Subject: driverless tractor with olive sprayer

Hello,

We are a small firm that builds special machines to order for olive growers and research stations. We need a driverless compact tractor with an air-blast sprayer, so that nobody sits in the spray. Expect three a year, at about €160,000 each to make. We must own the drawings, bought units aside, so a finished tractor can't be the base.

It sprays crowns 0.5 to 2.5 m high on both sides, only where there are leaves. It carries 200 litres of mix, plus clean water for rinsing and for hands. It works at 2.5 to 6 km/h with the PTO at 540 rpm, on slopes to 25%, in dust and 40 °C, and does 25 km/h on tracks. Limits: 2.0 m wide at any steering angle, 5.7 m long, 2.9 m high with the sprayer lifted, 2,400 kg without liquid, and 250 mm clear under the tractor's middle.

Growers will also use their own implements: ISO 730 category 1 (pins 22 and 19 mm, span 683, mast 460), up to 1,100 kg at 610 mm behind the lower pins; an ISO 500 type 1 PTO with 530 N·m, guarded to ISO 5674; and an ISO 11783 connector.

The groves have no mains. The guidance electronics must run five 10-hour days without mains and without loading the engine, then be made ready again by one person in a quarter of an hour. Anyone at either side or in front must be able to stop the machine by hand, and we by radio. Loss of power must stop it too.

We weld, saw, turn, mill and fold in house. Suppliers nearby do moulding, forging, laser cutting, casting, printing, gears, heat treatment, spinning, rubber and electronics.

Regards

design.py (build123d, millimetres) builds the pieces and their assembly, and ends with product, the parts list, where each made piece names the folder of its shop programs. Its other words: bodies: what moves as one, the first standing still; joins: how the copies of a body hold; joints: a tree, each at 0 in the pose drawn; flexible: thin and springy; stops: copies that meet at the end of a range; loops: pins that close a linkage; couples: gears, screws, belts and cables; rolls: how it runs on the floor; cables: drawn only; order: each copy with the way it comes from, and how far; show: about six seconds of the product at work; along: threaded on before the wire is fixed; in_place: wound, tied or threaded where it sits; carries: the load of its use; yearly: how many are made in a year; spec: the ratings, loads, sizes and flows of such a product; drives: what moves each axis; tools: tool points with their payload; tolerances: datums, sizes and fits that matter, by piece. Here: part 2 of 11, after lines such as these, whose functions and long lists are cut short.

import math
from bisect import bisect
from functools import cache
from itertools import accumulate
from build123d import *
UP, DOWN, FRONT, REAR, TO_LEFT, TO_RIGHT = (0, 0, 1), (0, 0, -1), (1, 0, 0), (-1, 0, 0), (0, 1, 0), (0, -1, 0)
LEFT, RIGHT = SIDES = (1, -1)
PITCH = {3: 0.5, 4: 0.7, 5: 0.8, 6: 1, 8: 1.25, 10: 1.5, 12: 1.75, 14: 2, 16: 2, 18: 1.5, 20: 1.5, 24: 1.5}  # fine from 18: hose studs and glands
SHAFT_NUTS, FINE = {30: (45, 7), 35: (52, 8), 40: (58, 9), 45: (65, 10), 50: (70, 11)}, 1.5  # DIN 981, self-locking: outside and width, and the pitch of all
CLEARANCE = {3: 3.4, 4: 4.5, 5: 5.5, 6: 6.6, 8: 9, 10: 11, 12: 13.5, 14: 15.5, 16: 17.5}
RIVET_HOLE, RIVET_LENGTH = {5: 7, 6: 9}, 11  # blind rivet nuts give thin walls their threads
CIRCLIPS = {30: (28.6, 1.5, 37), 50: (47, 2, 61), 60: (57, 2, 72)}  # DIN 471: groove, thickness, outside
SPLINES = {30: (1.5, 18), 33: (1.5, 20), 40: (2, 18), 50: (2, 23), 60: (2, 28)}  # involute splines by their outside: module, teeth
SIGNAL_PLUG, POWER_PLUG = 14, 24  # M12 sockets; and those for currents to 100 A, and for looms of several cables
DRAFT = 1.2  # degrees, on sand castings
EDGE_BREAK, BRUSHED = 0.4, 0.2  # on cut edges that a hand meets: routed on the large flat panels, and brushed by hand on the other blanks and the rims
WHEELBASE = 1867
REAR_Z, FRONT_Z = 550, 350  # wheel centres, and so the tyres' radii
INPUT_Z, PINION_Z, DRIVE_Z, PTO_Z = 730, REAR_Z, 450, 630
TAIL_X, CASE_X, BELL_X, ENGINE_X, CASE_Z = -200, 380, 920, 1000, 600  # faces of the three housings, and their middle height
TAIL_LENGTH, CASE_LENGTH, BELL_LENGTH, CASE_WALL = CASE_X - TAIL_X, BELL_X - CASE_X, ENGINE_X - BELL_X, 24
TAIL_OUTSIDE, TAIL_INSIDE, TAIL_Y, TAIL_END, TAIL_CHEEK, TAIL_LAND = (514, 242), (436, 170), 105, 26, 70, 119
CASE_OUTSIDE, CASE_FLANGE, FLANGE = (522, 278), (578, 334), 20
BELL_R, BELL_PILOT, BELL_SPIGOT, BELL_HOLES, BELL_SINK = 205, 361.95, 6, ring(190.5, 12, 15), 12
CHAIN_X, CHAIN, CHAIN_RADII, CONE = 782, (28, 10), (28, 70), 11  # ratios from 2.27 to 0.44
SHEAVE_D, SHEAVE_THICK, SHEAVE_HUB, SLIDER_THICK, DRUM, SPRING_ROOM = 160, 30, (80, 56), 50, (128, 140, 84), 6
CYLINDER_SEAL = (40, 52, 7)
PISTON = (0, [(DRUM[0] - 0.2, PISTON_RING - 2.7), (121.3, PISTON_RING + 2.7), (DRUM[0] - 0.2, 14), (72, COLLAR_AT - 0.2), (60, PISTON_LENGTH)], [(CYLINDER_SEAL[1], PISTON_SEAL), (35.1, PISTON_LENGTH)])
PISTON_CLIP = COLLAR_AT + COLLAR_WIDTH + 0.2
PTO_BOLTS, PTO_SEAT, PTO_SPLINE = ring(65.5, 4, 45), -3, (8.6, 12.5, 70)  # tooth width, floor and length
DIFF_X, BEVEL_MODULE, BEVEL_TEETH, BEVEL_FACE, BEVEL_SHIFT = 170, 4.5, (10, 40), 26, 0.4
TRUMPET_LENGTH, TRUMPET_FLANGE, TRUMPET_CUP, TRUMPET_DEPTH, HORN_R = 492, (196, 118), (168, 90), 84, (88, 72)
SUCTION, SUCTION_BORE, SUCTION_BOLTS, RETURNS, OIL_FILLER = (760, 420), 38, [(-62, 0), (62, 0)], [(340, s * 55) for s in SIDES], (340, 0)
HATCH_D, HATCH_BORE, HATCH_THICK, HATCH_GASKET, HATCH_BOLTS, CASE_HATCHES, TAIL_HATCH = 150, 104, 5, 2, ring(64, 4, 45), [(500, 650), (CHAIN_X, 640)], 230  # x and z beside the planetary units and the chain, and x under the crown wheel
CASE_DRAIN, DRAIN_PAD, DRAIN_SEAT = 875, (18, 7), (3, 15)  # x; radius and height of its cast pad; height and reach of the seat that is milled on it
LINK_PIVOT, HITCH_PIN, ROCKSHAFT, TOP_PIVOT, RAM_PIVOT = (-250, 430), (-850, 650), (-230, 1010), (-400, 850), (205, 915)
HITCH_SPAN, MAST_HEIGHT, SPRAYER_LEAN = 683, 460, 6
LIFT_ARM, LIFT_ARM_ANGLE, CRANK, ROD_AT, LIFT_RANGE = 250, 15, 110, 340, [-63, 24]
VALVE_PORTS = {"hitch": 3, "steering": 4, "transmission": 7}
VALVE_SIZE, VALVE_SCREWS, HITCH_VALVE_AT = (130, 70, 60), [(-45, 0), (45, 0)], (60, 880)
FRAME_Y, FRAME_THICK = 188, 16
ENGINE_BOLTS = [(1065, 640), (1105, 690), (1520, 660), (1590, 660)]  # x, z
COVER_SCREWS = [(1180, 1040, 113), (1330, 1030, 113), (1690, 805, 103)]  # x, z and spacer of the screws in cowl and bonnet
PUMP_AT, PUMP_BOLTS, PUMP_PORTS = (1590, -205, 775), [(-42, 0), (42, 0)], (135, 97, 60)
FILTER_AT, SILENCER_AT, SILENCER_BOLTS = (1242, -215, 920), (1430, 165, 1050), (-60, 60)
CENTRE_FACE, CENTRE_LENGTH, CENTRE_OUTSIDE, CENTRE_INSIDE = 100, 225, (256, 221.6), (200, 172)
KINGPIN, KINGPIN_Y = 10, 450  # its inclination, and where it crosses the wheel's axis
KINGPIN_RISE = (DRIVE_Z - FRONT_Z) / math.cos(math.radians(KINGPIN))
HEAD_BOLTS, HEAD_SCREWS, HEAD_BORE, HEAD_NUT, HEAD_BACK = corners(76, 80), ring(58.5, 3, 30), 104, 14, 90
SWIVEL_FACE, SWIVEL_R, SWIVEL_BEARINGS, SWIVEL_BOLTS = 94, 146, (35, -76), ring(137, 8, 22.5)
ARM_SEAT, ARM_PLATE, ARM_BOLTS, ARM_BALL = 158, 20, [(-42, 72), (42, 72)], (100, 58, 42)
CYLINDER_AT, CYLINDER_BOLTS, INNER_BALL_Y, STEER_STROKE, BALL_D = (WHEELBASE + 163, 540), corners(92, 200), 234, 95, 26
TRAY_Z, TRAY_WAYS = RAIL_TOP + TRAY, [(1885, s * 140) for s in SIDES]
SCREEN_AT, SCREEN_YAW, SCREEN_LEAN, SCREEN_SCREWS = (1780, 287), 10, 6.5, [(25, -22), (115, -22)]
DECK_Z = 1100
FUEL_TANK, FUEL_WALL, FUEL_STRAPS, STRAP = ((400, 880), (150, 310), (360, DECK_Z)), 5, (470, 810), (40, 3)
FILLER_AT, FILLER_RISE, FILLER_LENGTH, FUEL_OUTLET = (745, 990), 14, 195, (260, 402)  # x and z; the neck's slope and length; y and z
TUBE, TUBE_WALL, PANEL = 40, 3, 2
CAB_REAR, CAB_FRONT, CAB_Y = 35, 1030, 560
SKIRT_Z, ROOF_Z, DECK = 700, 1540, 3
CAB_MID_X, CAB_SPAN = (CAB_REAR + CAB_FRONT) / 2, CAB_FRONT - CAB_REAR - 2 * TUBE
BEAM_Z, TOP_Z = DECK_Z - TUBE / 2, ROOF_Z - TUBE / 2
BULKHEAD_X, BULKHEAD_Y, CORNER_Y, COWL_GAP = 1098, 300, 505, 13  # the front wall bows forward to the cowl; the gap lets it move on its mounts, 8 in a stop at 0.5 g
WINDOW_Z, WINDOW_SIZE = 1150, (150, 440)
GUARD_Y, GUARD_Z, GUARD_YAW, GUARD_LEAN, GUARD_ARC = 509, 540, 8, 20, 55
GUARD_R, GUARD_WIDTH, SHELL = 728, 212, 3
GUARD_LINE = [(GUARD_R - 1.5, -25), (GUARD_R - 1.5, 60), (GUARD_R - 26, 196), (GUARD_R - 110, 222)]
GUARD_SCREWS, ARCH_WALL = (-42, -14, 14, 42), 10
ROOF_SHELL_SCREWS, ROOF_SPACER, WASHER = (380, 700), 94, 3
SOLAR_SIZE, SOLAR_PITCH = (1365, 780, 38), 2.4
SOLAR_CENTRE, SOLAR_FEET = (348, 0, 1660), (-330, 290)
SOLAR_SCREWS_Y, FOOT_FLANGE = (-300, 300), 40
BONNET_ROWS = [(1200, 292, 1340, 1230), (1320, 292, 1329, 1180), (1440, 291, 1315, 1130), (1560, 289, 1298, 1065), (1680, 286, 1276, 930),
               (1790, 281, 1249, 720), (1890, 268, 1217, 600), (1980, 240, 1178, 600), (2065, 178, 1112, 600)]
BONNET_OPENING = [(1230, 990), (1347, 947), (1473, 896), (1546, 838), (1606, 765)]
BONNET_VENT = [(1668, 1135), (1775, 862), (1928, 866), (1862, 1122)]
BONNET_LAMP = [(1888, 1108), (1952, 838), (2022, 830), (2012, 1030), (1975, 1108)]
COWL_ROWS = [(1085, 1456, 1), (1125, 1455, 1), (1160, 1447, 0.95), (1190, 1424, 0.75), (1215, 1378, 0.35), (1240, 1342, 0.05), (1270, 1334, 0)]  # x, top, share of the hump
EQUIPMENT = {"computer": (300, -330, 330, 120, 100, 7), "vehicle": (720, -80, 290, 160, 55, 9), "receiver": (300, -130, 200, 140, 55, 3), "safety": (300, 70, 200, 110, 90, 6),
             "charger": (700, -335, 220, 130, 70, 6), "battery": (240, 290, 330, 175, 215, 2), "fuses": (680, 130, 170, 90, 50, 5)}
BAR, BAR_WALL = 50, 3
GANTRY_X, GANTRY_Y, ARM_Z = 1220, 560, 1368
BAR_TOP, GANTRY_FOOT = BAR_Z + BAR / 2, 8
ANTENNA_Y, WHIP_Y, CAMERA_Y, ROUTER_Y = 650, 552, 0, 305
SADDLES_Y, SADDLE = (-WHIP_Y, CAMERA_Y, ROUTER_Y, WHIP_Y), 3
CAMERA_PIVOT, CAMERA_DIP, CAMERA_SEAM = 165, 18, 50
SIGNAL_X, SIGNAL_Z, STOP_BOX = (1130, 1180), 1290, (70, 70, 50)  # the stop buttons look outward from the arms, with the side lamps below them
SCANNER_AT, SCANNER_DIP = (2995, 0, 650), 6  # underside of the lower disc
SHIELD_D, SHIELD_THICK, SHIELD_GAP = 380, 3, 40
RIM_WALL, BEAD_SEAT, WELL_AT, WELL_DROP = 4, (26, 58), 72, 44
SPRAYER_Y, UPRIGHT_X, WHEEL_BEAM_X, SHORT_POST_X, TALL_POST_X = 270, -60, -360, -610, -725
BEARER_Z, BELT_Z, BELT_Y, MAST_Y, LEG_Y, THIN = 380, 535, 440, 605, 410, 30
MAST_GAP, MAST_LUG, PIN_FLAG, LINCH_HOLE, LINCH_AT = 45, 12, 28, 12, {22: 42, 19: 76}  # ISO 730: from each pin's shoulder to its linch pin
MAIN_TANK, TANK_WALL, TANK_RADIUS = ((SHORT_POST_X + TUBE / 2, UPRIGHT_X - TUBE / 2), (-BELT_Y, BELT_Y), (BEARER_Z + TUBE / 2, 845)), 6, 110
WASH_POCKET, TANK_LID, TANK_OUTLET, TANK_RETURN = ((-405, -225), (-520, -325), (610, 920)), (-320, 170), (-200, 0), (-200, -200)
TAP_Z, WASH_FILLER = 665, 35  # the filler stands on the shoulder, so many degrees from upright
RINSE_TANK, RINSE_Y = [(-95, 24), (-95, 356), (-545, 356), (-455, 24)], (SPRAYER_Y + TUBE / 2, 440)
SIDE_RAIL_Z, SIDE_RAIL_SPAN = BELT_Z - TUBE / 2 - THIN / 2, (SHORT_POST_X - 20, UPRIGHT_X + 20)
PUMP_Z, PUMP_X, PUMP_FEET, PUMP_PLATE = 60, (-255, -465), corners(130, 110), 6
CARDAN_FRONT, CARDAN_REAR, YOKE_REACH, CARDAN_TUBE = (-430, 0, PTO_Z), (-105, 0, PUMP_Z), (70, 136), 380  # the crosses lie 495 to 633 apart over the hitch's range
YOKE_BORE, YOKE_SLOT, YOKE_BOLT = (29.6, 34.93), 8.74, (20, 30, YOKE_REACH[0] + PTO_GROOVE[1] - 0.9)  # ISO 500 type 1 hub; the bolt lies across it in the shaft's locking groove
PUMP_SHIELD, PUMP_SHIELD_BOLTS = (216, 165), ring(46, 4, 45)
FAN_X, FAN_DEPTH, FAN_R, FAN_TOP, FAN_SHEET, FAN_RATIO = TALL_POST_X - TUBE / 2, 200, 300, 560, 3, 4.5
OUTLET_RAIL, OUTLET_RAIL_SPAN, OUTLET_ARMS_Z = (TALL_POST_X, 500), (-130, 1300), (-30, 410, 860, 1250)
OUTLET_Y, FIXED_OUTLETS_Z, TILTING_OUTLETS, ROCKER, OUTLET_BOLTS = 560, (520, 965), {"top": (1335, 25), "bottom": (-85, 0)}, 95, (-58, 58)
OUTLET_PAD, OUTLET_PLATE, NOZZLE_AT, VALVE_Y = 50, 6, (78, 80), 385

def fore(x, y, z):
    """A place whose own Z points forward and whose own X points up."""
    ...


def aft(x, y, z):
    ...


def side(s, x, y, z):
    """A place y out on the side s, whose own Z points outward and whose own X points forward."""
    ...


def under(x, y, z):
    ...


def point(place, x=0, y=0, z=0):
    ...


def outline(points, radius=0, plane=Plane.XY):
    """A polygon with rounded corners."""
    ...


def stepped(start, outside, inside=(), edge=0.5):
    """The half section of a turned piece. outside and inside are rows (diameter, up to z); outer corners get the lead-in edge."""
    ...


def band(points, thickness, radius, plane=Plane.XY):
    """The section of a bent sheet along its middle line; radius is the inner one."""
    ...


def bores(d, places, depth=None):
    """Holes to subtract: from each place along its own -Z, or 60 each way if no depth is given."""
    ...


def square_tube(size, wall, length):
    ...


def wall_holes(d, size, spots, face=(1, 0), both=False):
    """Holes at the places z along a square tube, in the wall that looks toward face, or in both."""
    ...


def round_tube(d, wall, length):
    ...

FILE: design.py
def teeth(module, count, shift=0.0, backlash=0.0, grow=0.0, over=0.0):
    """The outline of involute teeth, 20 degrees, with a tooth on X. grow makes the room that a spline needs in its hub; over runs the flanks on past the tips."""
    pitch = module * count / 2
    base, root, tip = pitch * math.cos(math.radians(20)), pitch + module * (shift - (1.05 if grow else 1.25)), pitch + module * (shift + 1) + over
    involute = lambda r: math.tan(a := math.acos(min(base / r, 1))) - a
    half = lambda r: (module * (math.pi / 2 + 2 * shift * math.tan(math.radians(20))) - backlash + 2 * grow) / (2 * pitch) + involute(pitch) - involute(r)
    polar = lambda r, a: Vector(r * math.cos(a), r * math.sin(a))
    foot, edges = max(base, root), []
    toe = 0.0155 * module * count / root if backlash and foot > root else 0  # the fillet that the hob leaves at a gear's root
    for k in range(count):
        a, step = 2 * math.pi * k / count, 2 * math.pi / count
        for way in (-1, 1):
            edges.append(Edge.make_three_point_arc(*(polar(r + grow, a + way * half(r)) for r in (foot, (foot + tip) / 2, tip))))
            if toe:
                edges.append(Edge.make_three_point_arc(*(polar(r, a + way * (half(foot) + k * toe)) for r, k in ((root, 1), (root + 0.2 * module, 0.26), (foot, 0)))))
            elif foot > root:
                edges.append(Edge.make_line(*(polar(r + grow, a + way * half(foot)) for r in (root, foot))))
        edges.append(Edge.make_line(*(polar(tip + grow, a + way * half(tip)) for way in (-1, 1))))
        edges.append(Edge.make_line(polar(root + grow, a + half(foot) + toe), polar(root + grow, a + step - half(foot) - toe)))
    face = Face(Wire(edges))
    return face if face.normal_at().Z > 0 else -face

def tooth_gaps(module, count, z0, z1, shift=0.0, backlash=0.0):
    """What the hob takes away between z0 and z1."""
    return Solid.make_cylinder(module * (count / 2 + 3), z1 - z0, Plane.XY.offset(z0)) - Solid.extrude(Pos(0, 0, z0) * teeth(module, count, shift, backlash, over=0.1), (0, 0, z1 - z0))


def spline_hole(size, z0, z1, tight=False):
    """A splined bore; a tight one is pressed on the tips of the shaft's teeth."""
    hole = Solid.extrude(Pos(0, 0, z0) * teeth(*SPLINES[size], grow=0.15), (0, 0, z1 - z0))
    return hole & Solid.make_cylinder(size / 2 - 0.02, z1 - z0, Plane.XY.offset(z0)) if tight else hole


def splines_of(start, rows, *_):
    """The size and the ends of each row of a shaft that is marked as splined."""
    return [(row[0], since, row[1]) for row, since in zip(rows, [start, *(r[1] for r in rows)]) if len(row) > 2]


def shaft_section(start, rows, clips=()):
    """A shaft's half section, with a groove at each circlip (size, z)."""
    section = stepped(start, [row[:2] for row in rows])
    for size, z in clips:
        groove, thick, outside = CIRCLIPS[size]
        section -= outline([(groove / 2, z), (outside, z), (outside, z + thick + 0.1), (groove / 2, z + thick + 0.1)], plane=Plane.XZ)
    return section.face()


def shaft(*sizes, centres=False):
    with BuildPart() as p:
        revolve(shaft_section(*sizes), Axis.Z)
        if centres:
            with Locations(Pos(0, 0, sizes[0]), under(0, 0, sizes[1][-1][1])):
                Cone(2.6, 0, 4.5, align=(Align.CENTER, Align.CENTER, Align.MIN), mode=Mode.SUBTRACT)
        add([tooth_gaps(*SPLINES[size], z0, z1) for size, z0, z1 in splines_of(*sizes)], mode=Mode.SUBTRACT)
    return p.part


def turned_piece(*sizes):
    with BuildPart() as p:
        revolve(stepped(*sizes), Axis.Z)
    return p.part


def bevel(module, count, mate, face, back, phase, shafts=90, shift=0.0, play=0.08):
    """A straight bevel gear with its apex at the origin and its back at z = back; a tooth stands at the angle phase."""
    cone = math.atan2(math.sin(math.radians(shafts)), mate / count + math.cos(math.radians(shafts)))
    heel = module * count / 2 / math.sin(cone)
    toe, tip, root, base = heel - face, cone + math.atan(module * (1 + shift) / heel), cone - math.atan(module * (1.3 - shift) / heel), math.asin(math.sin(cone) * math.cos(math.radians(20)))
    on_cone = lambda far, angle: (far * math.sin(angle) / math.cos(angle - cone), far * math.cos(angle) / math.cos(angle - cone))
    involute = lambda g: math.acos(math.cos(g) / math.cos(base)) / math.sin(base) - math.acos(math.tan(base) / math.tan(g)) if g > base else 0
    gap = lambda g: (math.pi / 2 - 2 * shift * math.tan(math.radians(20)) + play) / count - involute(cone) + involute(g)
    foot = max(base, root + 0.002)
    flank = [root, *(foot + (tip + 0.002 - foot) * k / 3 for k in range(4)), tip + 0.03]
    rays = [Vector(math.sin(g) * math.cos(a := gap(min(g, tip + 0.002))), way * math.sin(g) * math.sin(a), math.cos(g)) for way in (1, -1) for g in flank[::way]]
    cutter = Solid.make_loft([Wire.make_polygon([r * (far / r.dot(Vector(math.sin(cone), 0, math.cos(cone)))) for r in rays]) for far in (toe - 3, heel + 8)], ruled=True)
    front, rear = on_cone(toe, root - 0.012), on_cone(heel, root - 0.012)
    with BuildPart() as p:
        revolve(outline([(0, front[1]), front, on_cone(toe, tip), on_cone(heel, tip), rear, (rear[0], back), (0, back)], plane=Plane.XZ), Axis.Z)
        add([Rot(0, 0, phase + 360 * (k + 0.5) / count) * cutter for k in range(count)], mode=Mode.SUBTRACT)
    return p.part


def seat(d, depth, place):
    """A bore with its lead-in, to subtract: from place along its own -Z."""
    section = outline([(0, 0), (d / 2 + 1, 0), (d / 2, -1), (d / 2, -depth), (0, -depth)], plane=Plane.XZ)
    return (place if isinstance(place, Location) else Pos(place)) * Solid.revolve(section, 360, Axis.Z)


def rounded_rectangle(x, y, radius, z=0):
    return outline([(x / 2, y / 2), (-x / 2, y / 2), (-x / 2, -y / 2), (x / 2, -y / 2)], radius, Plane.XY.offset(z))


def egg(r0, r1, apart, z=0):
    """The hull of a circle about the origin and another on X."""
    a = math.acos((r0 - r1) / apart)
    (p, q), (u, v) = [[Vector(x + r * math.cos(a), way * r * math.sin(a), z) for way in (1, -1)] for x, r in ((0, r0), (apart, r1))]
    face = Face(Wire([Edge.make_three_point_arc(p, (-r0, 0, z), q), Edge.make_line(q, v), Edge.make_three_point_arc(v, (apart + r1, 0, z), u), Edge.make_line(u, p)]))
    return face if face.normal_at().Z > 0 else -face


def drafted(face, height):
    return Solid.extrude_taper(face, (0, 0, height), DRAFT)


def blended(solid, z, radius=3):
    """Rounds where a casting's wall meets its flange or floor at the height z: the innermost ring of edges there."""
    rings = Wire.combine([e for e in solid.edges() if max(abs((e @ u).Z - z) for u in (0, 0.5, 1)) < 1e-3])
    return solid.solid().fillet(radius, min(rings, key=lambda w: w.length).edges())


def cut_edges(sheet, thickness):
    """Where the two faces of a sheet piece end, but for its screw holes."""
    behind = lambda face, depth: sheet.is_inside((at := face.closest_points(face.center())[0]) - face.normal_at(at) * depth)
    skins = [f for f in sheet.faces() if f.area > 10 * thickness ** 2 and behind(f, thickness - 0.05) and not behind(f, thickness + 0.05)]
    edges = [e for f in skins for wire in (f.outer_wire(), *(w for w in f.inner_wires() if w.length > 60)) for e in wire.edges()]
    return [e for e in edges if edges.count(e) == 1]


def block(x, y, z, radius=0, along=Axis.Z):
    """A box between the limits x, y and z, with its edges along one axis rounded, or all of them if along is None."""
    box = Solid.make_box(x[1] - x[0], y[1] - y[0], z[1] - z[0], Plane((x[0], y[0], z[0])))
    return box.fillet(radius, box.edges().filter_by(along) if along else box.edges()) if radius else box


def rod(d, a, b):
    return Solid.make_cylinder(d / 2, (Vector(b) - Vector(a)).length, Plane(a, z_dir=Vector(b) - Vector(a)))


def tapped(d, depth, places, male=False):
    """The threads of a bought unit, from each place along its own -Z."""
    places = [p if isinstance(p, Location) else Pos(p) for p in places]
    return [{"male": male, "d": d, "pitch": PITCH[d], "from": point(p), "to": point(p, z=-depth)} for p in places]


def fine_thread(d, z0, z1, male=False):
    return [{"male": male, "d": d, "pitch": FINE, "from": (0, 0, z0), "to": (0, 0, z1)}]


def span(name, first, last):
    return [f"{name}-{k}" for k in range(first, last + 1)]


def put(way, travel, *copies):
    return {"put": list(copies), "from": way, "travel": travel}


def singly(way, travel, *copies):
    return [put(way, travel, copy) for copy in copies]


def joined(kind, base, *copies):
    return [[copy, base, kind] for copy in copies]


def section(x, y0, y1, z0, z1, n, mid, slope, side):
    """The outline across X at x: y0 to y1 wide at height mid, z0 to z1 high. n: 2 an ellipse, 3 full, 6 nearly square; (above, below) if they differ. Both halves lean in from mid by slope, the draft."""
    y, half, edges = (y0 + y1) / 2, (y1 - y0) / 2, []
    for high, power in zip((z1 - mid, z0 - mid), n if isinstance(n, tuple) else (n, n)):
        if abs(high) < 1e-6:
            edges.append(Edge.make_line((x, y1, mid), (x, y0, mid)))
            continue
        lean = min(slope * abs(high), 0.6 * half)
        turns = [k * math.pi / 400 for k in range(401)]
        rise = [abs(math.sin(t)) ** (2 / power) if 0 < k < 400 else 0 for k, t in enumerate(turns)]
        fine = [Vector(x, y + (half - lean * r) * math.copysign(abs(math.cos(t)) ** (2 / power), math.cos(t)), mid + high * r) for t, r in zip(turns, rise)]
        run = [0, *accumulate((b - a).length for a, b in zip(fine, fine[1:]))]
        spots = [(bisect(run, s := run[-1] * k / 12) - 1, s) for k in range(1, 12)]
        points = [fine[0], *(fine[i] + (fine[i + 1] - fine[i]) * ((s - run[i]) / (run[i + 1] - run[i])) for i, s in spots), fine[-1]]
        ways = [Vector(0, -lean, way * high).normalized() * (run[-1] / 12) for way in (1, -1)]
        edges.append(Edge.make_spline(points, ways, parameters=list(range(13)), scale=False))
    return Wire([edges[side < 0], Edge.make_line((x, y0, mid), (x, y1, mid))] if side else edges)


def rounded(s, depth, how):
    """Rows that close the end s over depth: a "dome", a barrel about "y" or "z" (which narrows at its tip, for draft), or "flat" with an edge of that radius."""
    x, y0, y1, z0, z1, n, mid = s
    y, out = (y0 + y1) / 2, []
    for f in (0.12, 0.2, 0.3, 0.4, 0.5, 0.6, 0.7, 0.8, 0.87, 0.93, 0.97, 0.99, 1):
        fy, fz = {"dome": (f, f), "y": (1, f), "z": (f, 1 - (1 - f) ** 4 * 1.3), "flat": (1, 1)}[how]
        edge = abs(depth) * (1 - f) * (how == "flat")
        out.append((x + depth * (1 - math.sqrt(1 - f * f)), y + (y0 - y) * fy + edge, y + (y1 - y) * fy - edge, mid + (z0 - mid) * fz + edge, mid + (z1 - mid) * fz - edge, n, mid))
    return out


def even(rows, most=40):
    """Rows at even steps, on curves that pass through the given ones and never overshoot them: a loft through uneven sections bulges."""
    flat = [(*r[:5], *(r[5] if isinstance(r[5], tuple) else (r[5], r[5])), r[6]) for r in rows]
    steps = [math.hypot(b[0] - a[0], max(abs(v - u) for u, v in zip(a[1:5], b[1:5]))) for a, b in zip(flat, flat[1:])]
    rates = [[(v - u) / h for u, v in zip(a, b)] for a, b, h in zip(flat, flat[1:], steps)]
    slopes = [rates[0], *([2 * p * q / (p + q) if p * q > 0 else 0 for p, q in zip(a, b)] for a, b in zip(rates, rates[1:])), rates[-1]]
    out, count = [], min(max(round(sum(steps) / 15), 20), most)
    for i in range(count):
        s, k = i * sum(steps) / (count - 1), 0
        while k < len(steps) - 1 and s > steps[k]:
            s, k = s - steps[k], k + 1
        t, h = s / steps[k], steps[k]
        r = [(1 + 2 * t) * (1 - t) ** 2 * a + t * (1 - t) ** 2 * h * p + t * t * (3 - 2 * t) * b + t * t * (t - 1) * h * q for a, b, p, q in zip(flat[k], flat[k + 1], slopes[k], slopes[k + 1])]
        out.append((*r[:5], (r[5], r[6]), r[7]))
    return out


def laid(rows, wall, start, end, past):
    rows = [(*r[:5], r[5] if len(r) > 5 else 2.5, r[6] if len(r) > 6 else (r[3] + r[4]) / 2) for r in rows]
    if wall:
        slope = lambda k, i: (rows[min(k + 1, len(rows) - 1)][i] - rows[max(k - 1, 0)][i]) / (rows[min(k + 1, len(rows) - 1)][0] - rows[max(k - 1, 0)][0])
        rows = [(r[0], *(r[i] + wall * math.hypot(1, slope(k, i)) * (1 if i % 2 else -1) for i in range(1, 5)), *r[5:]) for k, r in enumerate(rows)]
    for way, how in ((1, start), (-1, end)):
        first, rest = (rows[0], rows[1:]) if way > 0 else (rows[-1], rows[-2::-1])
        first = (first[0] + way * (wall if how else -past * bool(wall)), *first[1:])
        rows = ((rounded(first, way * max(how[0] - wall, 1), how[1]) if how else [first]) + rest)[::way]
    return even(rows, 100)


def body(rows, wall=0.0, start=None, end=None, side=0, past=1.0, draft=1.5, at=Plane.XY):
    """A smooth solid along X through rows (x, y0, y1, z0, z1, n, mid); n and mid may be left off; mid = z0 (a flat bottom) is for solid bodies with square or dome ends only.
    start, end: (depth, "dome", "y", "z" or "flat") closes that end inside the first or last x, round or with an edge radius, and the next row lies further in than depth; None cuts it square and leaves it open.
    With wall: the room inside, which runs past an open end. side: 1 or -1 gives only what lies above or below mid; a room then reaches 1 past it, so that a half shell is the one less the other. at: where X, Y and Z lie."""
    rows = [(*r[:6], r[6] - side * bool(wall)) for r in laid(rows, wall, start, end, past)]
    near = [(rows[max(k - 1, 0)], rows[min(k + 1, len(rows) - 1)]) for k in range(len(rows))]
    steep = [min(math.hypot(1, max(abs(b[1] - a[1]), abs(b[2] - a[2])) / (b[0] - a[0])), 4) for a, b in near]
    return Solid.make_loft([at * section(*r, math.tan(math.radians(draft)) * s, side) for r, s in zip(rows, steep)])


def on_axis(z, at=0):
    """A place on the shaft at height z, so far ahead of the gear case's rear face."""
    return fore(CASE_X + at, 0, z)


def against(z, at=0):
    return aft(CASE_X + at, 0, z)


def sheave_section(drum, stock=0.0):
    """The cone face starts at the origin's height; stock is left on it for grinding."""
    r, rise, seal = SHEAVE_D / 2, (SHEAVE_D / 2 - 20) * math.tan(math.radians(CONE)), (CYLINDER_SEAL[1] / 2, SLIDER_THICK - CYLINDER_SEAL[2])
    cylinder = [(DRUM[1] / 2, 22), (DRUM[1] / 2, DRUM[2]), (DRUM[0] / 2 + 0.8, DRUM[2]), (DRUM[0] / 2, DRUM[2] - 2), (DRUM[0] / 2, SLIDER_THICK), (seal[0], SLIDER_THICK), seal, (20, seal[1])]
    hub = [(SHEAVE_HUB[0] / 2, SHEAVE_THICK), (SHEAVE_HUB[0] / 2, SHEAVE_HUB[1]), (20, SHEAVE_HUB[1])]
    return outline([(20, -stock), (r, rise - stock), (r, 22), *(cylinder if drum else hub)], plane=Plane.XZ)


def piston_section():
    groove, thick, _ = CIRCLIPS[60]
    return (stepped(*PISTON) - Plane.XZ * Pos(groove / 2 + 5, PISTON_CLIP + thick / 2 + 0.05) * Face.make_rect(10, thick + 0.1)).face()


def case_side(x, z):
    """On the gear case's right side, just clear of its draft."""
    return side(RIGHT, x, CASE_OUTSIDE[1] / 2 + 0.4 - (BELL_X - x) * math.tan(math.radians(DRAFT)), z)


def drain_places():
    """One on the pad under the gear case, and two under the rear housing."""
    return [under(CASE_DRAIN, 0, CASE_Z - CASE_OUTSIDE[0] / 2 - DRAIN_SEAT[0]), *(cast_floor(x, y, TAIL_OUTSIDE[0], CASE_X) for x, y in RETURNS)]


def tail_top(x, y):
    return Pos(x, y, CASE_Z + TAIL_OUTSIDE[0] / 2 + 0.4 - (CASE_X - x) * math.tan(math.radians(DRAFT)))


def spot_place(x, z):
    """On the gear case's right wall, square to its draft."""
    return side(RIGHT, x, CASE_OUTSIDE[1] / 2 - (BELL_X - x) * math.tan(math.radians(DRAFT)), z) * Rot(0, -DRAFT, 0)


def cast_floor(x, y, height, face_x):
    """Under a housing of that height at its front face, square to its draft."""
    return under(x, y, CASE_Z - height / 2 + (face_x - x) * math.tan(math.radians(DRAFT))) * Rot(0, -DRAFT, 0)


def hatch_places():
    """Two on the gear case, and one under the rear housing."""
    return [*(spot_place(*h) for h in CASE_HATCHES), cast_floor(TAIL_HATCH, 0, TAIL_OUTSIDE[0], CASE_X)]


def cored_ports(places, d, housing):
    """Openings that the core leaves in the wall of the housing at that place."""
    return bores(d, [housing.inverse() * place for place in places], 45)


def flange_holes(places, bolts, housing):
    return bores(8, [housing.inverse() * place * Pos(b) for place in places for b in bolts], 20)


def pto_flutes(end):
    """What leaves the six splines on a shaft that ends at z = end."""
    width, floor, length = PTO_SPLINE
    return [Rot(0, 0, 60 * k) * block((floor, floor + 8), (y - 5, y + 5), (end - length - 5, end + 10), 4.99, Axis.X) for k in range(6) for y in (width / 2 + 5, -width / 2 - 5)]


def tail_casting():
    """Outside and core of the rear housing; own Z points rearward from its front face, own X up."""
    outside = drafted(rounded_rectangle(*TAIL_OUTSIDE, 26), TAIL_LENGTH)
    room = blended(Solid.extrude(rounded_rectangle(*TAIL_INSIDE, 12), (0, 0, TAIL_LENGTH - TAIL_END)), TAIL_LENGTH - TAIL_END)
    return outside, room + cored_ports(hatch_places()[2:], HATCH_BORE, aft(CASE_X, 0, CASE_Z))


def tail_side(s, x, z):
    return Plane((z - CASE_Z, s * TAIL_Y, CASE_X - x), UP, (0, s, 0)).location


def case_casting():
    outside = drafted(rounded_rectangle(*CASE_OUTSIDE, 52), CASE_LENGTH) + drafted(rounded_rectangle(*CASE_FLANGE, 76), FLANGE)
    room, here = blended(drafted(rounded_rectangle(CASE_OUTSIDE[0] - 24, CASE_OUTSIDE[1] - 24, 40), CASE_LENGTH - CASE_WALL), CASE_LENGTH - CASE_WALL), aft(BELL_X, 0, CASE_Z)
    floor = here.inverse() * cast_floor(CASE_DRAIN, 0, CASE_OUTSIDE[0], BELL_X) * Rot(0, 0, 90)
    outside = (outside + floor * lug(DRAIN_PAD[0], BELL_X - CASE_DRAIN - FLANGE / 2, -5, DRAIN_PAD[1])).solid()
    root = [e for e in outside.edges() if abs((at := Plane(floor).to_local_coords(e @ 0.5)).Z) < 1e-3 and at.length < 1.5 * DRAIN_PAD[0]]
    return blended(outside.fillet(3, root), FLANGE), room + cored_ports(hatch_places()[:2], HATCH_BORE, here) + cored_ports([spot_place(*SUCTION)], SUCTION_BORE, here)


def bell_casting():
    """Own Z points forward from the gear case, along the input shaft."""
    plate, high = Pos(CASE_Z - INPUT_Z, 0) * drafted(rounded_rectangle(*CASE_FLANGE, 76), CASE_WALL), BELL_LENGTH + BELL_SPIGOT
    return plate + Solid.make_cone(BELL_R, BELL_R - 2, high) - blended(Solid.make_cone(172, 174, high - CASE_WALL, Plane.XY.offset(CASE_WALL)), CASE_WALL), None


def trumpet_casting():
    """Own Z points outward along the axle, own X forward to the final pinion."""
    top = TRUMPET_DEPTH + CASE_WALL
    cup = drafted(egg(*TRUMPET_CUP, DIFF_X), top)
    horn = Solid.revolve(outline([(0, top), (HORN_R[0] + 16, top), (HORN_R[0], top + 24), (HORN_R[1], TRUMPET_LENGTH), (0, TRUMPET_LENGTH)], plane=Plane.XZ), 360, Axis.Z)
    outside = cup.fillet(8, cup.edges().group_by(Axis.Z)[-1]) + horn + drafted(egg(*TRUMPET_FLANGE, DIFF_X), FLANGE)
    room = blended(drafted(egg(TRUMPET_CUP[0] - 12, TRUMPET_CUP[1] - 12, DIFF_X), TRUMPET_DEPTH), TRUMPET_DEPTH) + Solid.make_cone(HORN_R[0] - 10, HORN_R[1] - 11, TRUMPET_LENGTH - 52 - TRUMPET_DEPTH, Plane.XY.offset(TRUMPET_DEPTH))
    return blended(outside, FLANGE), room


def along(a, b, s=LEFT, y=0):
    """A place at the pivot a whose own X points to the pivot b, and whose own Z points outward."""
    return Plane((a[0], s * y, a[1]), (b[0] - a[0], 0, b[1] - a[1]), (0, s, 0)).location


def across(pivot, y=0):
    return (pivot[0], y, pivot[1])


def sprayer(x=0, y=0, z=0):
    """A place on the sprayer, which is measured from the middle of its hitch pins."""
    return Pos(across(HITCH_PIN)) * Rot(0, SPRAYER_LEAN, 0) * Pos(x, y, z)


def arm_tip():
    return point(Pos(across(ROCKSHAFT)) * Rot(0, LIFT_ARM_ANGLE, 0), -LIFT_ARM)[::2]


def rod_foot():
    return point(along(LINK_PIVOT, HITCH_PIN), ROD_AT)[::2]


def crank_pin():
    return (ROCKSHAFT[0], ROCKSHAFT[1] - CRANK)


def mast_pin():
    return point(sprayer(z=MAST_HEIGHT))[::2]


def pin_place(s, z=0):
    """On the shoulder of one of the sprayer's lower pins, or with s = 0 under the top pin's head; own Z runs along the pin and own Y points up."""
    at = (0, s * HITCH_SPAN / 2, 0) if s else (0, MAST_GAP / 2 + MAST_LUG, MAST_HEIGHT)
    return sprayer() * Plane(at, (-s or 1, 0, 0), (0, s or RIGHT, 0)).location * Pos(0, 0, z)


def linch_places():
    return [*(pin_place(s, LINCH_AT[22]) for s in SIDES), pin_place(0, LINCH_AT[19] - 0.45) * Pos(0, 1.5)]


def valve_ports(name):
    count = VALVE_PORTS[name]
    return [(k - (count - 1) / 2) * min(30, VALVE_SIZE[0] / count) for k in range(count)]


def eye(x, bore, outside, width):
    return Pos(x, 0, -width / 2) * round_tube(outside, (outside - bore) / 2, width)


def in_engine(place):
    return Pos(-ENGINE_X, 0, -INPUT_Z) * place


def engine_holes():
    """Its tapped holes: size, depth and places."""
    return [(10, 26, [in_engine(aft(ENGINE_X, 0, INPUT_Z) * Pos(b)) for b in BELL_HOLES] + [in_engine(aft(*PUMP_AT) * Pos(b)) for b in PUMP_BOLTS]),
            (14, 28, [in_engine(side(s, x, FRAME_Y, z)) for s in SIDES for x, z in ENGINE_BOLTS]),
            (6, 14, [in_engine(side(s, x, FRAME_Y, z)) for s in SIDES for x, z, _ in COVER_SCREWS[:2]] + [in_engine(under(*FILTER_AT))]),
            (8, 20, [in_engine(Pos(SILENCER_AT) * Pos(x, -84)) for x in SILENCER_BOLTS])]


def wheel_end(s):
    """Where kingpin and wheel axes cross; own Z points outward, own Y up."""
    return Plane((WHEELBASE, s * KINGPIN_Y, FRONT_Z), (-s, 0, 0), (0, s, 0)).location


def kingpin(z=0):
    """In a wheel end: own Z runs up the kingpin, own Y inward."""
    return Rot(-90 - KINGPIN, 0, 0) * Pos(0, 0, z)


def half_axis(z=0):
    """In a kingpin head: own Z runs inward along the half shaft."""
    return Rot(KINGPIN - 90, 0, 0) * Pos(0, 0, z)


def head_place(s):
    return wheel_end(s) * kingpin(KINGPIN_RISE)


def arm_place(s):
    """The middle of the steering arm; own X points forward, own Y outward."""
    return Plane((WHEELBASE, s * KINGPIN_Y, FRONT_Z + ARM_SEAT + ARM_PLATE / 2), FRONT, (0, 0, s)).location


def outer_ball(s):
    return Pos(WHEELBASE + ARM_BALL[0], s * (KINGPIN_Y + ARM_BALL[1]), FRONT_Z + ARM_SEAT + ARM_BALL[2])


def inner_ball(s):
    return side(s, CYLINDER_AT[0], INNER_BALL_Y, CYLINDER_AT[1])


def track_rod_place(s):
    way = (outer_ball(s).position - inner_ball(s).position).normalized()
    return Plane(inner_ball(s).position, way, Vector(UP) - way * way.Z).location


def lug(radius, reach, z0, z1):
    """Round about Z, and opening toward -Y with the draft of a casting."""
    wide = radius + reach * math.tan(math.radians(1.5))
    face = Face(Wire([Edge.make_three_point_arc((radius, 0), (0, radius), (-radius, 0)), *Wire.make_polygon([(-radius, 0), (-wide, -reach), (wide, -reach), (radius, 0)], close=False).edges()]))
    return Solid.extrude(Pos(0, 0, z0) * face, (0, 0, z1 - z0))


def swivel_casting(pad=0):
    """Outside and core of a swivel case, in its wheel end; pad is stock on the steering arm's seat."""
    drum = Solid.revolve(outline([(0, 40), (102, 40), (134, 55), (134.5, 74), (SWIVEL_R - 0.5, 74), (SWIVEL_R, SWIVEL_FACE), (0, SWIVEL_FACE)], plane=Plane.XZ), 360, Axis.Z)
    room = Solid.revolve(outline([(0, 48), (100, 48), (124.5, 60), (125.5, SWIVEL_FACE), (0, SWIVEL_FACE)], plane=Plane.XZ), 360, Axis.Z)
    chin = kingpin() * lug(64, 130, -200, -66) & Solid.extrude(outline([(0, -70), (0, SWIVEL_FACE), (-168, SWIVEL_FACE), (-164, -70)], plane=Plane.YZ.offset(-100)), (200, 0, 0))
    boss = Solid.extrude(outline([(110, 52), (ARM_SEAT + pad, 52), (ARM_SEAT + 1.5 * pad, SWIVEL_FACE), (110, SWIVEL_FACE)], plane=Plane.YZ.offset(-70)), (140, 0, 0))
    boss &= Solid.extrude(outline([(-60, 52), (60, 52), (61, SWIVEL_FACE), (-61, SWIVEL_FACE)], plane=Plane.XZ), (0, 200, 0))
    return drum + kingpin() * lug(48, 60, -78, 55) + chin + boss, room - kingpin() * Solid.make_cylinder(48, 140, Plane.XY.offset(-78)) + kingpin() * turned_piece(-152, [(98, -84), (70, 42)], (), 3)


def centre_casting():
    return drafted(rounded_rectangle(*CENTRE_OUTSIDE, 20), CENTRE_LENGTH), blended(Solid.extrude(rounded_rectangle(*CENTRE_INSIDE, 12), (0, 0, CENTRE_LENGTH - 22)), CENTRE_LENGTH - 22)


def centre_side(s):
    return Plane((0, s * TAIL_Y, CENTRE_FACE), UP, (0, s, 0)).location


def head_outline(r):
    return Face(Wire([Edge.make_three_point_arc((r, 0), (0, -r), (-r, 0)), *Wire.make_polygon([(-r, 0), (-r, HEAD_BACK), (r, HEAD_BACK), (r, 0)], close=False).edges()]))


def screen_place(s):
    return Pos(SCREEN_AT[0], s * SCREEN_AT[1], TRAY_Z) * Rot(0, 0, -s * SCREEN_YAW)


def filler_place():
    return side(LEFT, FILLER_AT[0], FUEL_TANK[1][1], FILLER_AT[1])


def fuel_tank_form(inset=0):
    """The tank, or with inset the room in it; its bottom is grooved for the straps."""
    x, y, z = ((a + inset, b - inset) for a, b in FUEL_TANK)
    grooves = [block((at - 30 - inset, at + 30 + inset), (0, 600), (300, FUEL_TANK[2][0] + 10 + inset), 10 + inset, Axis.Y) for at in FUEL_STRAPS]
    return block(x, y, z, 30 - inset, None) - grooves


def guard_place(s):
    """The mudguard's middle: own Y points outward, own Z through its crown."""
    return Pos(0, s * GUARD_Y, GUARD_Z) * Rot(0, 0, -s * GUARD_YAW) * Rot(0, GUARD_LEAN, 0) * Rot(0, 0, 90 - 90 * s)


def guard_screw(angle):
    return Rot(0, angle, 0) * Pos(0, ARCH_WALL / 2 + 1, GUARD_R)


def rail_y(x):
    """The outer face of a deck rail."""
    return GUARD_Y + 1 / math.cos(math.radians(GUARD_YAW)) - x * math.tan(math.radians(GUARD_YAW))


def rail_place(s):
    return Pos(CAB_MID_X, s * (rail_y(CAB_MID_X) - TUBE / 2 / math.cos(math.radians(GUARD_YAW))), BEAM_Z) * Rot(0, 0, -s * GUARD_YAW) * Plane((0, 0, 0), (0, s, 0), FRONT).location


def window_place(s):
    """The middle of a slanted part of the front wall, on its inner face; own Z points out."""
    a, b = Vector(CAB_FRONT + PANEL / 2, s * CORNER_Y, WINDOW_Z), Vector(BULKHEAD_X + PANEL / 2, s * BULKHEAD_Y, WINDOW_Z)
    return Plane((a + b) / 2, (b - a) * s, (b - a).cross(Vector(UP)) * -s).location * Pos(0, 0, -PANEL / 2)


def solar_place():
    return Pos(SOLAR_CENTRE) * Rot(0, -SOLAR_PITCH, 0)


def solar_foot(at):
    """A Z-shaped foot under the panel's own x = at."""
    top = [point(solar_place(), x, 0, -DECK / 2)[::2] for x in (at - FOOT_FLANGE / 2, at + FOOT_FLANGE / 2)]
    low = ROOF_Z + 1.5 * DECK
    with BuildPart() as p:
        extrude(band([top[1], top[0], (top[0][0], low), (top[0][0] - FOOT_FLANGE, low)], DECK, DECK, Plane.XZ), SOLAR_SCREWS_Y[1] + 30, both=True)
        add(bores(CLEARANCE[6], [solar_place() * Pos(at, y) for y in SOLAR_SCREWS_Y]) + bores(RIVET_HOLE[6], [(*foot_screw(at, y), low) for y in SOLAR_SCREWS_Y]), mode=Mode.SUBTRACT)
    return p.part


def foot_screw(at, y):
    return (round(SOLAR_CENTRE[0] + at - FOOT_FLANGE), y)


def bonnet_points(x, half, top, flare):
    side_wall = [(half + 16 - 0.055 * (z - 760) + 7 * (1 + math.tanh((flare - z) / 50)), z) for z in (760 + k * (top - 950) / 7 for k in range(8))]
    y, z = side_wall[-1]
    return [(x, *p) for p in side_wall + [(0.972 * y, z + 62), (0.89 * y, z + 120), (0.68 * y, z + 163), (0.35 * y, z + 184), (0, top)]]


def cowl_points(x, top, hump):
    plain = [(309, 960), (304, 1060), (298, 1150), (289, 1212), (265, 1270), (203, 1310), (104, 1330), (0, 1336)]
    raised = [(312, 960), (306, 1060), (297, 1160), (281, 1260), (252, 1350), (205, 1417), (112, 1449), (0, 1456)]
    rows = [[a + (b - a) * hump for a, b in zip(p, q)] for p, q in zip(plain, raised)]
    return [(x, y, z + (top - rows[-1][1]) * (z - 960) / (rows[-1][1] - 960)) for y, z in rows]


@cache
def tunnel(name):
    """The wall of the bonnet or cowl before it is trimmed, lofted through mirrored sections."""
    rows, points = (BONNET_ROWS, bonnet_points) if name == "bonnet" else (COWL_ROWS, cowl_points)
    halves = [points(*r[:len(rows[0])]) for r in even([(*r, 0, 0)[:5] + (2, 0) for r in rows])]
    outside = [half + [(x, -y, z) for x, y, z in half[-2::-1]] for half in halves]
    curve = lambda points: Edge.make_spline(points, parameters=list(range(len(points))))
    skin = Solid.make_loft([Wire([curve(p), Edge.make_line(p[-1], p[0])]) for p in outside]).faces().filter_by(GeomType.BSPLINE).sort_by(SortBy.AREA)[-1]
    inward = lambda p, n: (p[0], p[1] - SHELL * n.Y / (1 - n.X ** 2), p[2] - SHELL * n.Z / (1 - n.X ** 2))
    inside = [[inward(p, skin.normal_at(Vector(p))) for p in points] for points in outside]
    return Solid.make_loft([Wire([curve(p), Edge.make_line(p[-1], q[-1]), curve(q[::-1]), Edge.make_line(q[0], p[0])]) for p, q in zip(outside, inside)])


def lining(name):
    return tunnel(name).faces().sort_by(SortBy.AREA)[-2]


def tunnel_wall(name, x, z):
    """Its wall between the limits x, above the height z."""
    wall = tunnel(name)
    for along, high in (((1000, x[0]), 1500), ((x[1], 2200), 1500), ((1000, 2200), z)):
        wall -= block(along, (-400, 400), (700, high))
    return wall


def bonnet_cuts():
    with BuildSketch(Plane.XZ) as opening:
        with BuildLine():
            for k in (0, 2):
                ThreePointArc(*BONNET_OPENING[k:k + 3])
            Polyline(BONNET_OPENING[-1], (BONNET_OPENING[0][0], BONNET_OPENING[-1][1]), BONNET_OPENING[0])
        make_face()
    return [opening.sketch.face(), outline(BONNET_VENT, 22, Plane.XZ), outline(BONNET_LAMP, 12, Plane.XZ)]


def cover_y(k):
    """The inner face of a cover at its k-th screw."""
    return (FRAME_Y + FRAME_THICK if k == 2 else FRAME_Y) + COVER_SCREWS[k][2] + WASHER


def guard_form():
    """The room inside a mudguard, over which it is formed."""
    wall = band(GUARD_LINE, SHELL, 25)
    room = outline([(300, GUARD_LINE[0][1] - 45), *GUARD_LINE, (300, GUARD_LINE[-1][1] + 35)]) - wall
    low = GUARD_R * math.cos(math.radians(GUARD_ARC)) - 15
    return Solid.revolve(max(room.faces(), key=lambda f: f.area), 180, Axis((0, 0, 0), TO_RIGHT)) & block((-800, 800), (-400, 400), (low, 800))


def equipment_place(name):
    return Pos(*EQUIPMENT[name][:2], DECK_Z + DECK)


def feet(length):
    return [under(x, 0, 0) for x in (20 - length / 2, length / 2 - 20)]


def sockets(length, width, height, count):
    """Keyed sockets or terminals in a row on a unit's +Y face."""
    return [side(LEFT, (k - (count - 1) / 2) * min(36, (length - 30) / count), width / 2, min(height / 2, 40)) for k in range(count)]


def apparatus(length, width, height, count, fins=0, plug=SIGNAL_PLUG):
    """The outside of a bought electrical unit: tapped feet, sockets, and cooling grooves or a lid."""
    with BuildPart() as p:
        with BuildSketch():
            RectangleRounded(length, width, 6)
        extrude(amount=height)
        with Locations((0, 0, height)):
            with GridLocations(1, (width - 16) / max(fins, 1), 1, max(fins, 1)):
                Box(length - 24, (width - 16) / fins / 2 if fins else width - 24, 16 if fins else 2, mode=Mode.SUBTRACT)
        add(bores(plug, [s * Pos(0, 0, 12) for s in sockets(length, width, height, count)], 13))
        add(bores(6, feet(length), 16), mode=Mode.SUBTRACT)
    return p.part


def camera_place():
    return Pos(GANTRY_X, CAMERA_Y, BAR_TOP + SADDLE + CAMERA_PIVOT) * Rot(0, CAMERA_DIP, 0)


def stop_place(s, z=ARM_Z):
    """On the outer face of the plate that carries a stop button and a side lamp."""
    return side(s, middle(SIGNAL_X), GANTRY_Y + BAR / 2 + 3, z)


def stop_screws():
    return [under(x - middle(SIGNAL_X), 0, 0) for x in SIGNAL_X]


def scanner_place():
    return Pos(SCANNER_AT) * Rot(0, SCANNER_DIP, 0)


def hanger_foot():
    return scanner_place() * Pos(0, 0, 2 * SHIELD_THICK + SHIELD_GAP)


def seat_radius(wheel, z):
    """Of a rim's bead seat, z from its edge."""
    *_, seat_d, taper = wheel
    return seat_d / 2 - (z - BEAD_SEAT[0]) * math.tan(math.radians(taper))


def rim_line(wheel):
    """The middle line of a drop-centre rim. The lip that turns in at the inner edge is where the blank is clamped"""
    radius, width = wheel[:2]
    half = [(radius - 2, 20), *((seat_radius(wheel, z) - RIM_WALL / 2, z) for z in BEAD_SEAT), (radius - WELL_DROP, WELL_AT)]
    return [(radius - 16, 2), (radius - 2, 2), *half, *((r, width - z) for r, z in half[::-1]), (radius - 2, width)]


def rim_section(wheel):
    """With both lips' edges broken, where the tyre's beads pass them."""
    section = band(rim_line(wheel), RIM_WALL, 8, Plane.XZ)
    lips = [Vector(r, 0, z) for r, z in (rim_line(wheel)[0], rim_line(wheel)[-1])]
    return section.chamfer_2d(BRUSHED, BRUSHED, [v for v in section.vertices() if any((Vector(v) - lip).length < RIM_WALL for lip in lips)])


def valve_hole(wheel):
    """In the outer wall of a rim's well; own Z points out of the tyre."""
    (r0, z0), (r1, z1) = rim_line(wheel)[-5:-3]
    return Plane(((r0 + r1) / 2, 0, (z0 + z1) / 2), TO_LEFT, (z0 - z1, 0, r1 - r0)).location * Pos(0, 0, RIM_WALL / 2)


def tyre(radius, wheel):
    """A hollow carcass with two rows of curved lugs; own Z is its axis, and own Y points to the ground."""
    rim, width, _, lug, count = wheel[:5]
    w, h, (heel, toe) = width / 2, radius - lug - rim, (seat_radius(wheel, z) - 0.3 for z in (36, 54))
    bead = [(rim + 1, w - 23), (heel + 8, w - 29), (heel, w - 36), (toe, w - 54)]
    with BuildSketch(Plane.XZ) as carcass:
        with BuildLine():
            for way in (1, -1):
                ThreePointArc((rim + 1, way * (w - 23)), (rim + 0.52 * h, way * (w + 18)), (rim + 0.92 * h, way * (w - 2)))
            ThreePointArc((rim + 0.92 * h, w - 2), (rim + h, 0), (rim + 0.92 * h, 2 - w))
            Polyline(*bead, *((r, -z) for r, z in bead[::-1]))
        make_face()
    air = [(toe - 2, w - 53), (rim + 10, w - 36), (rim + 0.3 * h, w - 4), (rim + 0.6 * h, w), (rim + 0.92 * h - 20, w - 16), (rim + h - 20, 0.3 * w)]
    # Stations of a lug: along the tread, then radius and offset of its top and of its foot
    stations = [(-0.1 * w, radius, -0.14 * w, rim + h - 8, -0.2 * w), (0.28 * w, radius - 2, 0.35 * w, rim + h - 10, 0.35 * w), (0.55 * w, radius - 14, 0.75 * w, rim + 0.92 * h - 6, 0.72 * w),
                (0.7 * w, radius - 30, w + 22, rim + 0.92 * h - 12, w - 6), (0.74 * w, rim + 0.72 * h, w + 23, rim + 0.58 * h, w + 6)]
    polar = lambda u, r, z: (r * math.sin(u / radius), r * math.cos(u / radius), z)
    one, other = (Rot(0, 0, turn) * Solid.make_loft([Wire.make_polygon([polar(u + k * lug * half, r, way * z) for k, half, r, z in ((-1, 0.5, *s[:2]), (1, 0.5, *s[:2]), (1, 0.8, *s[2:]), (-1, 0.8, *s[2:]))])
                                                     for u, *s in stations], ruled=True) for way, turn in ((1, 0), (-1, 180 / count)))
    with BuildPart() as p:
        revolve(carcass.sketch, Axis.Z)
        add([Rot(0, 0, 360 * k / count) * piece for k in range(count) for piece in (one, other)])
        revolve(outline(air + [(r, -z) for r, z in air[::-1]], plane=Plane.XZ), Axis.Z, mode=Mode.SUBTRACT)
    return p.part


def drilled_tube(size, length, *holes):
    """Square tube about its middle; holes are (diameter, places along it, face, through both walls)."""
    with BuildPart() as p:
        add(square_tube(size, TUBE_WALL, length))
        for d, spots, face, both in holes:
            add(wall_holes(d, size, spots, face, both), mode=Mode.SUBTRACT)
    return p.part


def middle(limits):
    return sum(limits) / 2


def size_of(limits):
    return abs(limits[1] - limits[0])


def grown(limits, by):
    return [(a - by, b + by) for a, b in limits]


def tank_shape(inset):
    with BuildPart() as p:
        add(block(*grown(MAIN_TANK, -inset), TANK_RADIUS - inset))
        fillet(p.edges().group_by(Axis.Z)[-1], TANK_RADIUS - 10 - inset)
        fillet(p.edges().group_by(Axis.Z)[0], 24 - inset)
    return p.part

def main_tank_form(inset=0):
    """The tank, or with inset the room in it; the side rails lie in its grooves."""
    grooves = [rod(THIN + 0.4 + 2 * inset, (0, s * (BELT_Y - 2), SIDE_RAIL_Z), (-700, s * (BELT_Y - 2), SIDE_RAIL_Z)) for s in SIDES]
    tank, pocket = tank_shape(inset), block(*grown(WASH_POCKET, inset), 40 + inset, None)
    form, on = (tank - pocket - grooves).solid(), lambda edge, solid: solid.shell().distance_to(edge @ 0.5) < 1e-3
    return form.fillet(12 - inset, [e for e in form.edges() if on(e, tank) and any(on(e, cut) for cut in (pocket, *grooves))])


def wash_tank_form(inset=0):
    return tank_shape(inset) & block(*grown(WASH_POCKET, -inset), 40 - inset, None)


def wash_filler():
    r = TANK_RADIUS - 10
    return Pos(middle(WASH_POCKET[0]), r - BELT_Y, MAIN_TANK[2][1] - r) * Rot(WASH_FILLER, 0, 0) * Pos(0, 0, r)


def rinse_tank_form(inset=0):
    side_view = Face(outline(RINSE_TANK, 40, Plane.XZ.offset(RINSE_Y[0] + inset)).outer_wire().offset_2d(-inset - 0.01))
    tank = Solid.extrude(side_view, (0, 2 * inset - size_of(RINSE_Y), 0))
    groove = block((WHEEL_BEAM_X - 28 - inset, WHEEL_BEAM_X + 28 + inset), (-600, 8 + inset - RINSE_Y[1]), (-100, 500), 8 + inset)
    return tank.fillet(20 - inset, tank.edges().group_by(Axis.Y)[0] + tank.edges().group_by(Axis.Y)[-1]) - groove


def fan_outline(inset=0):
    """Seen along the fan's axis, own X up."""
    r, top = FAN_R - inset, FAN_TOP - PUMP_Z
    return Face(Wire([Edge.make_three_point_arc((0, r), (-r, 0), (0, -r)), *Wire.make_polygon([(0, -r), (top, -r), (top, r), (0, r)], close=False).edges()]))


def fan_place(z=0):
    return sprayer() * aft(FAN_X - z, 0, PUMP_Z)


def cardan_place(front):
    """At one cross of the PTO shaft; own Z points to the other."""
    a, b = (Vector(CARDAN_FRONT), sprayer(*CARDAN_REAR).position)[::1 if front else -1]
    return Plane(a, TO_LEFT, b - a).location


def pump_place():
    """On the pump's front face."""
    return sprayer() * fore(PUMP_X[0], 0, PUMP_Z)


def yoke_bolt(y=YOKE_BOLT[1], front=False):
    """On the axis of a yoke's bolt, y from the shaft."""
    return (fore(*CARDAN_FRONT) if front else sprayer() * aft(*CARDAN_REAR)) * side(LEFT, YOKE_BOLT[0], y, YOKE_BOLT[2])


def pump_holes():
    return [under(*f, PUMP_PLATE - TUBE / 2 - PUMP_Z) for f in PUMP_FEET] + [fore(size_of(PUMP_X) / 2, 0, 0) * Pos(b) for b in PUMP_SHIELD_BOLTS]


def fork():
    """A yoke's two ears about a cross at the origin, and their root along Z."""
    ear = Solid.extrude(Face(Wire([Edge.make_three_point_arc((16, 30, 0), (0, 30, -16), (-16, 30, 0)), *Wire.make_polygon([(-16, 30, 0), (-16, 30, 62), (16, 30, 62), (16, 30, 0)], close=False).edges()])), (0, 12, 0))
    return block((-24, 24), (-42, 42), (54, 68), 12) + ear + ear.mirror(Plane.XZ) - rod(18.1, (0, -50, 0), (0, 50, 0))


def bracket_place(s, z):
    """On the back of an outlet's bracket; own X points outward, own Z forward."""
    return sprayer() * Plane((OUTLET_RAIL[0] - THIN / 2 - OUTLET_PLATE, s * OUTLET_Y, z), (0, s, 0), FRONT).location
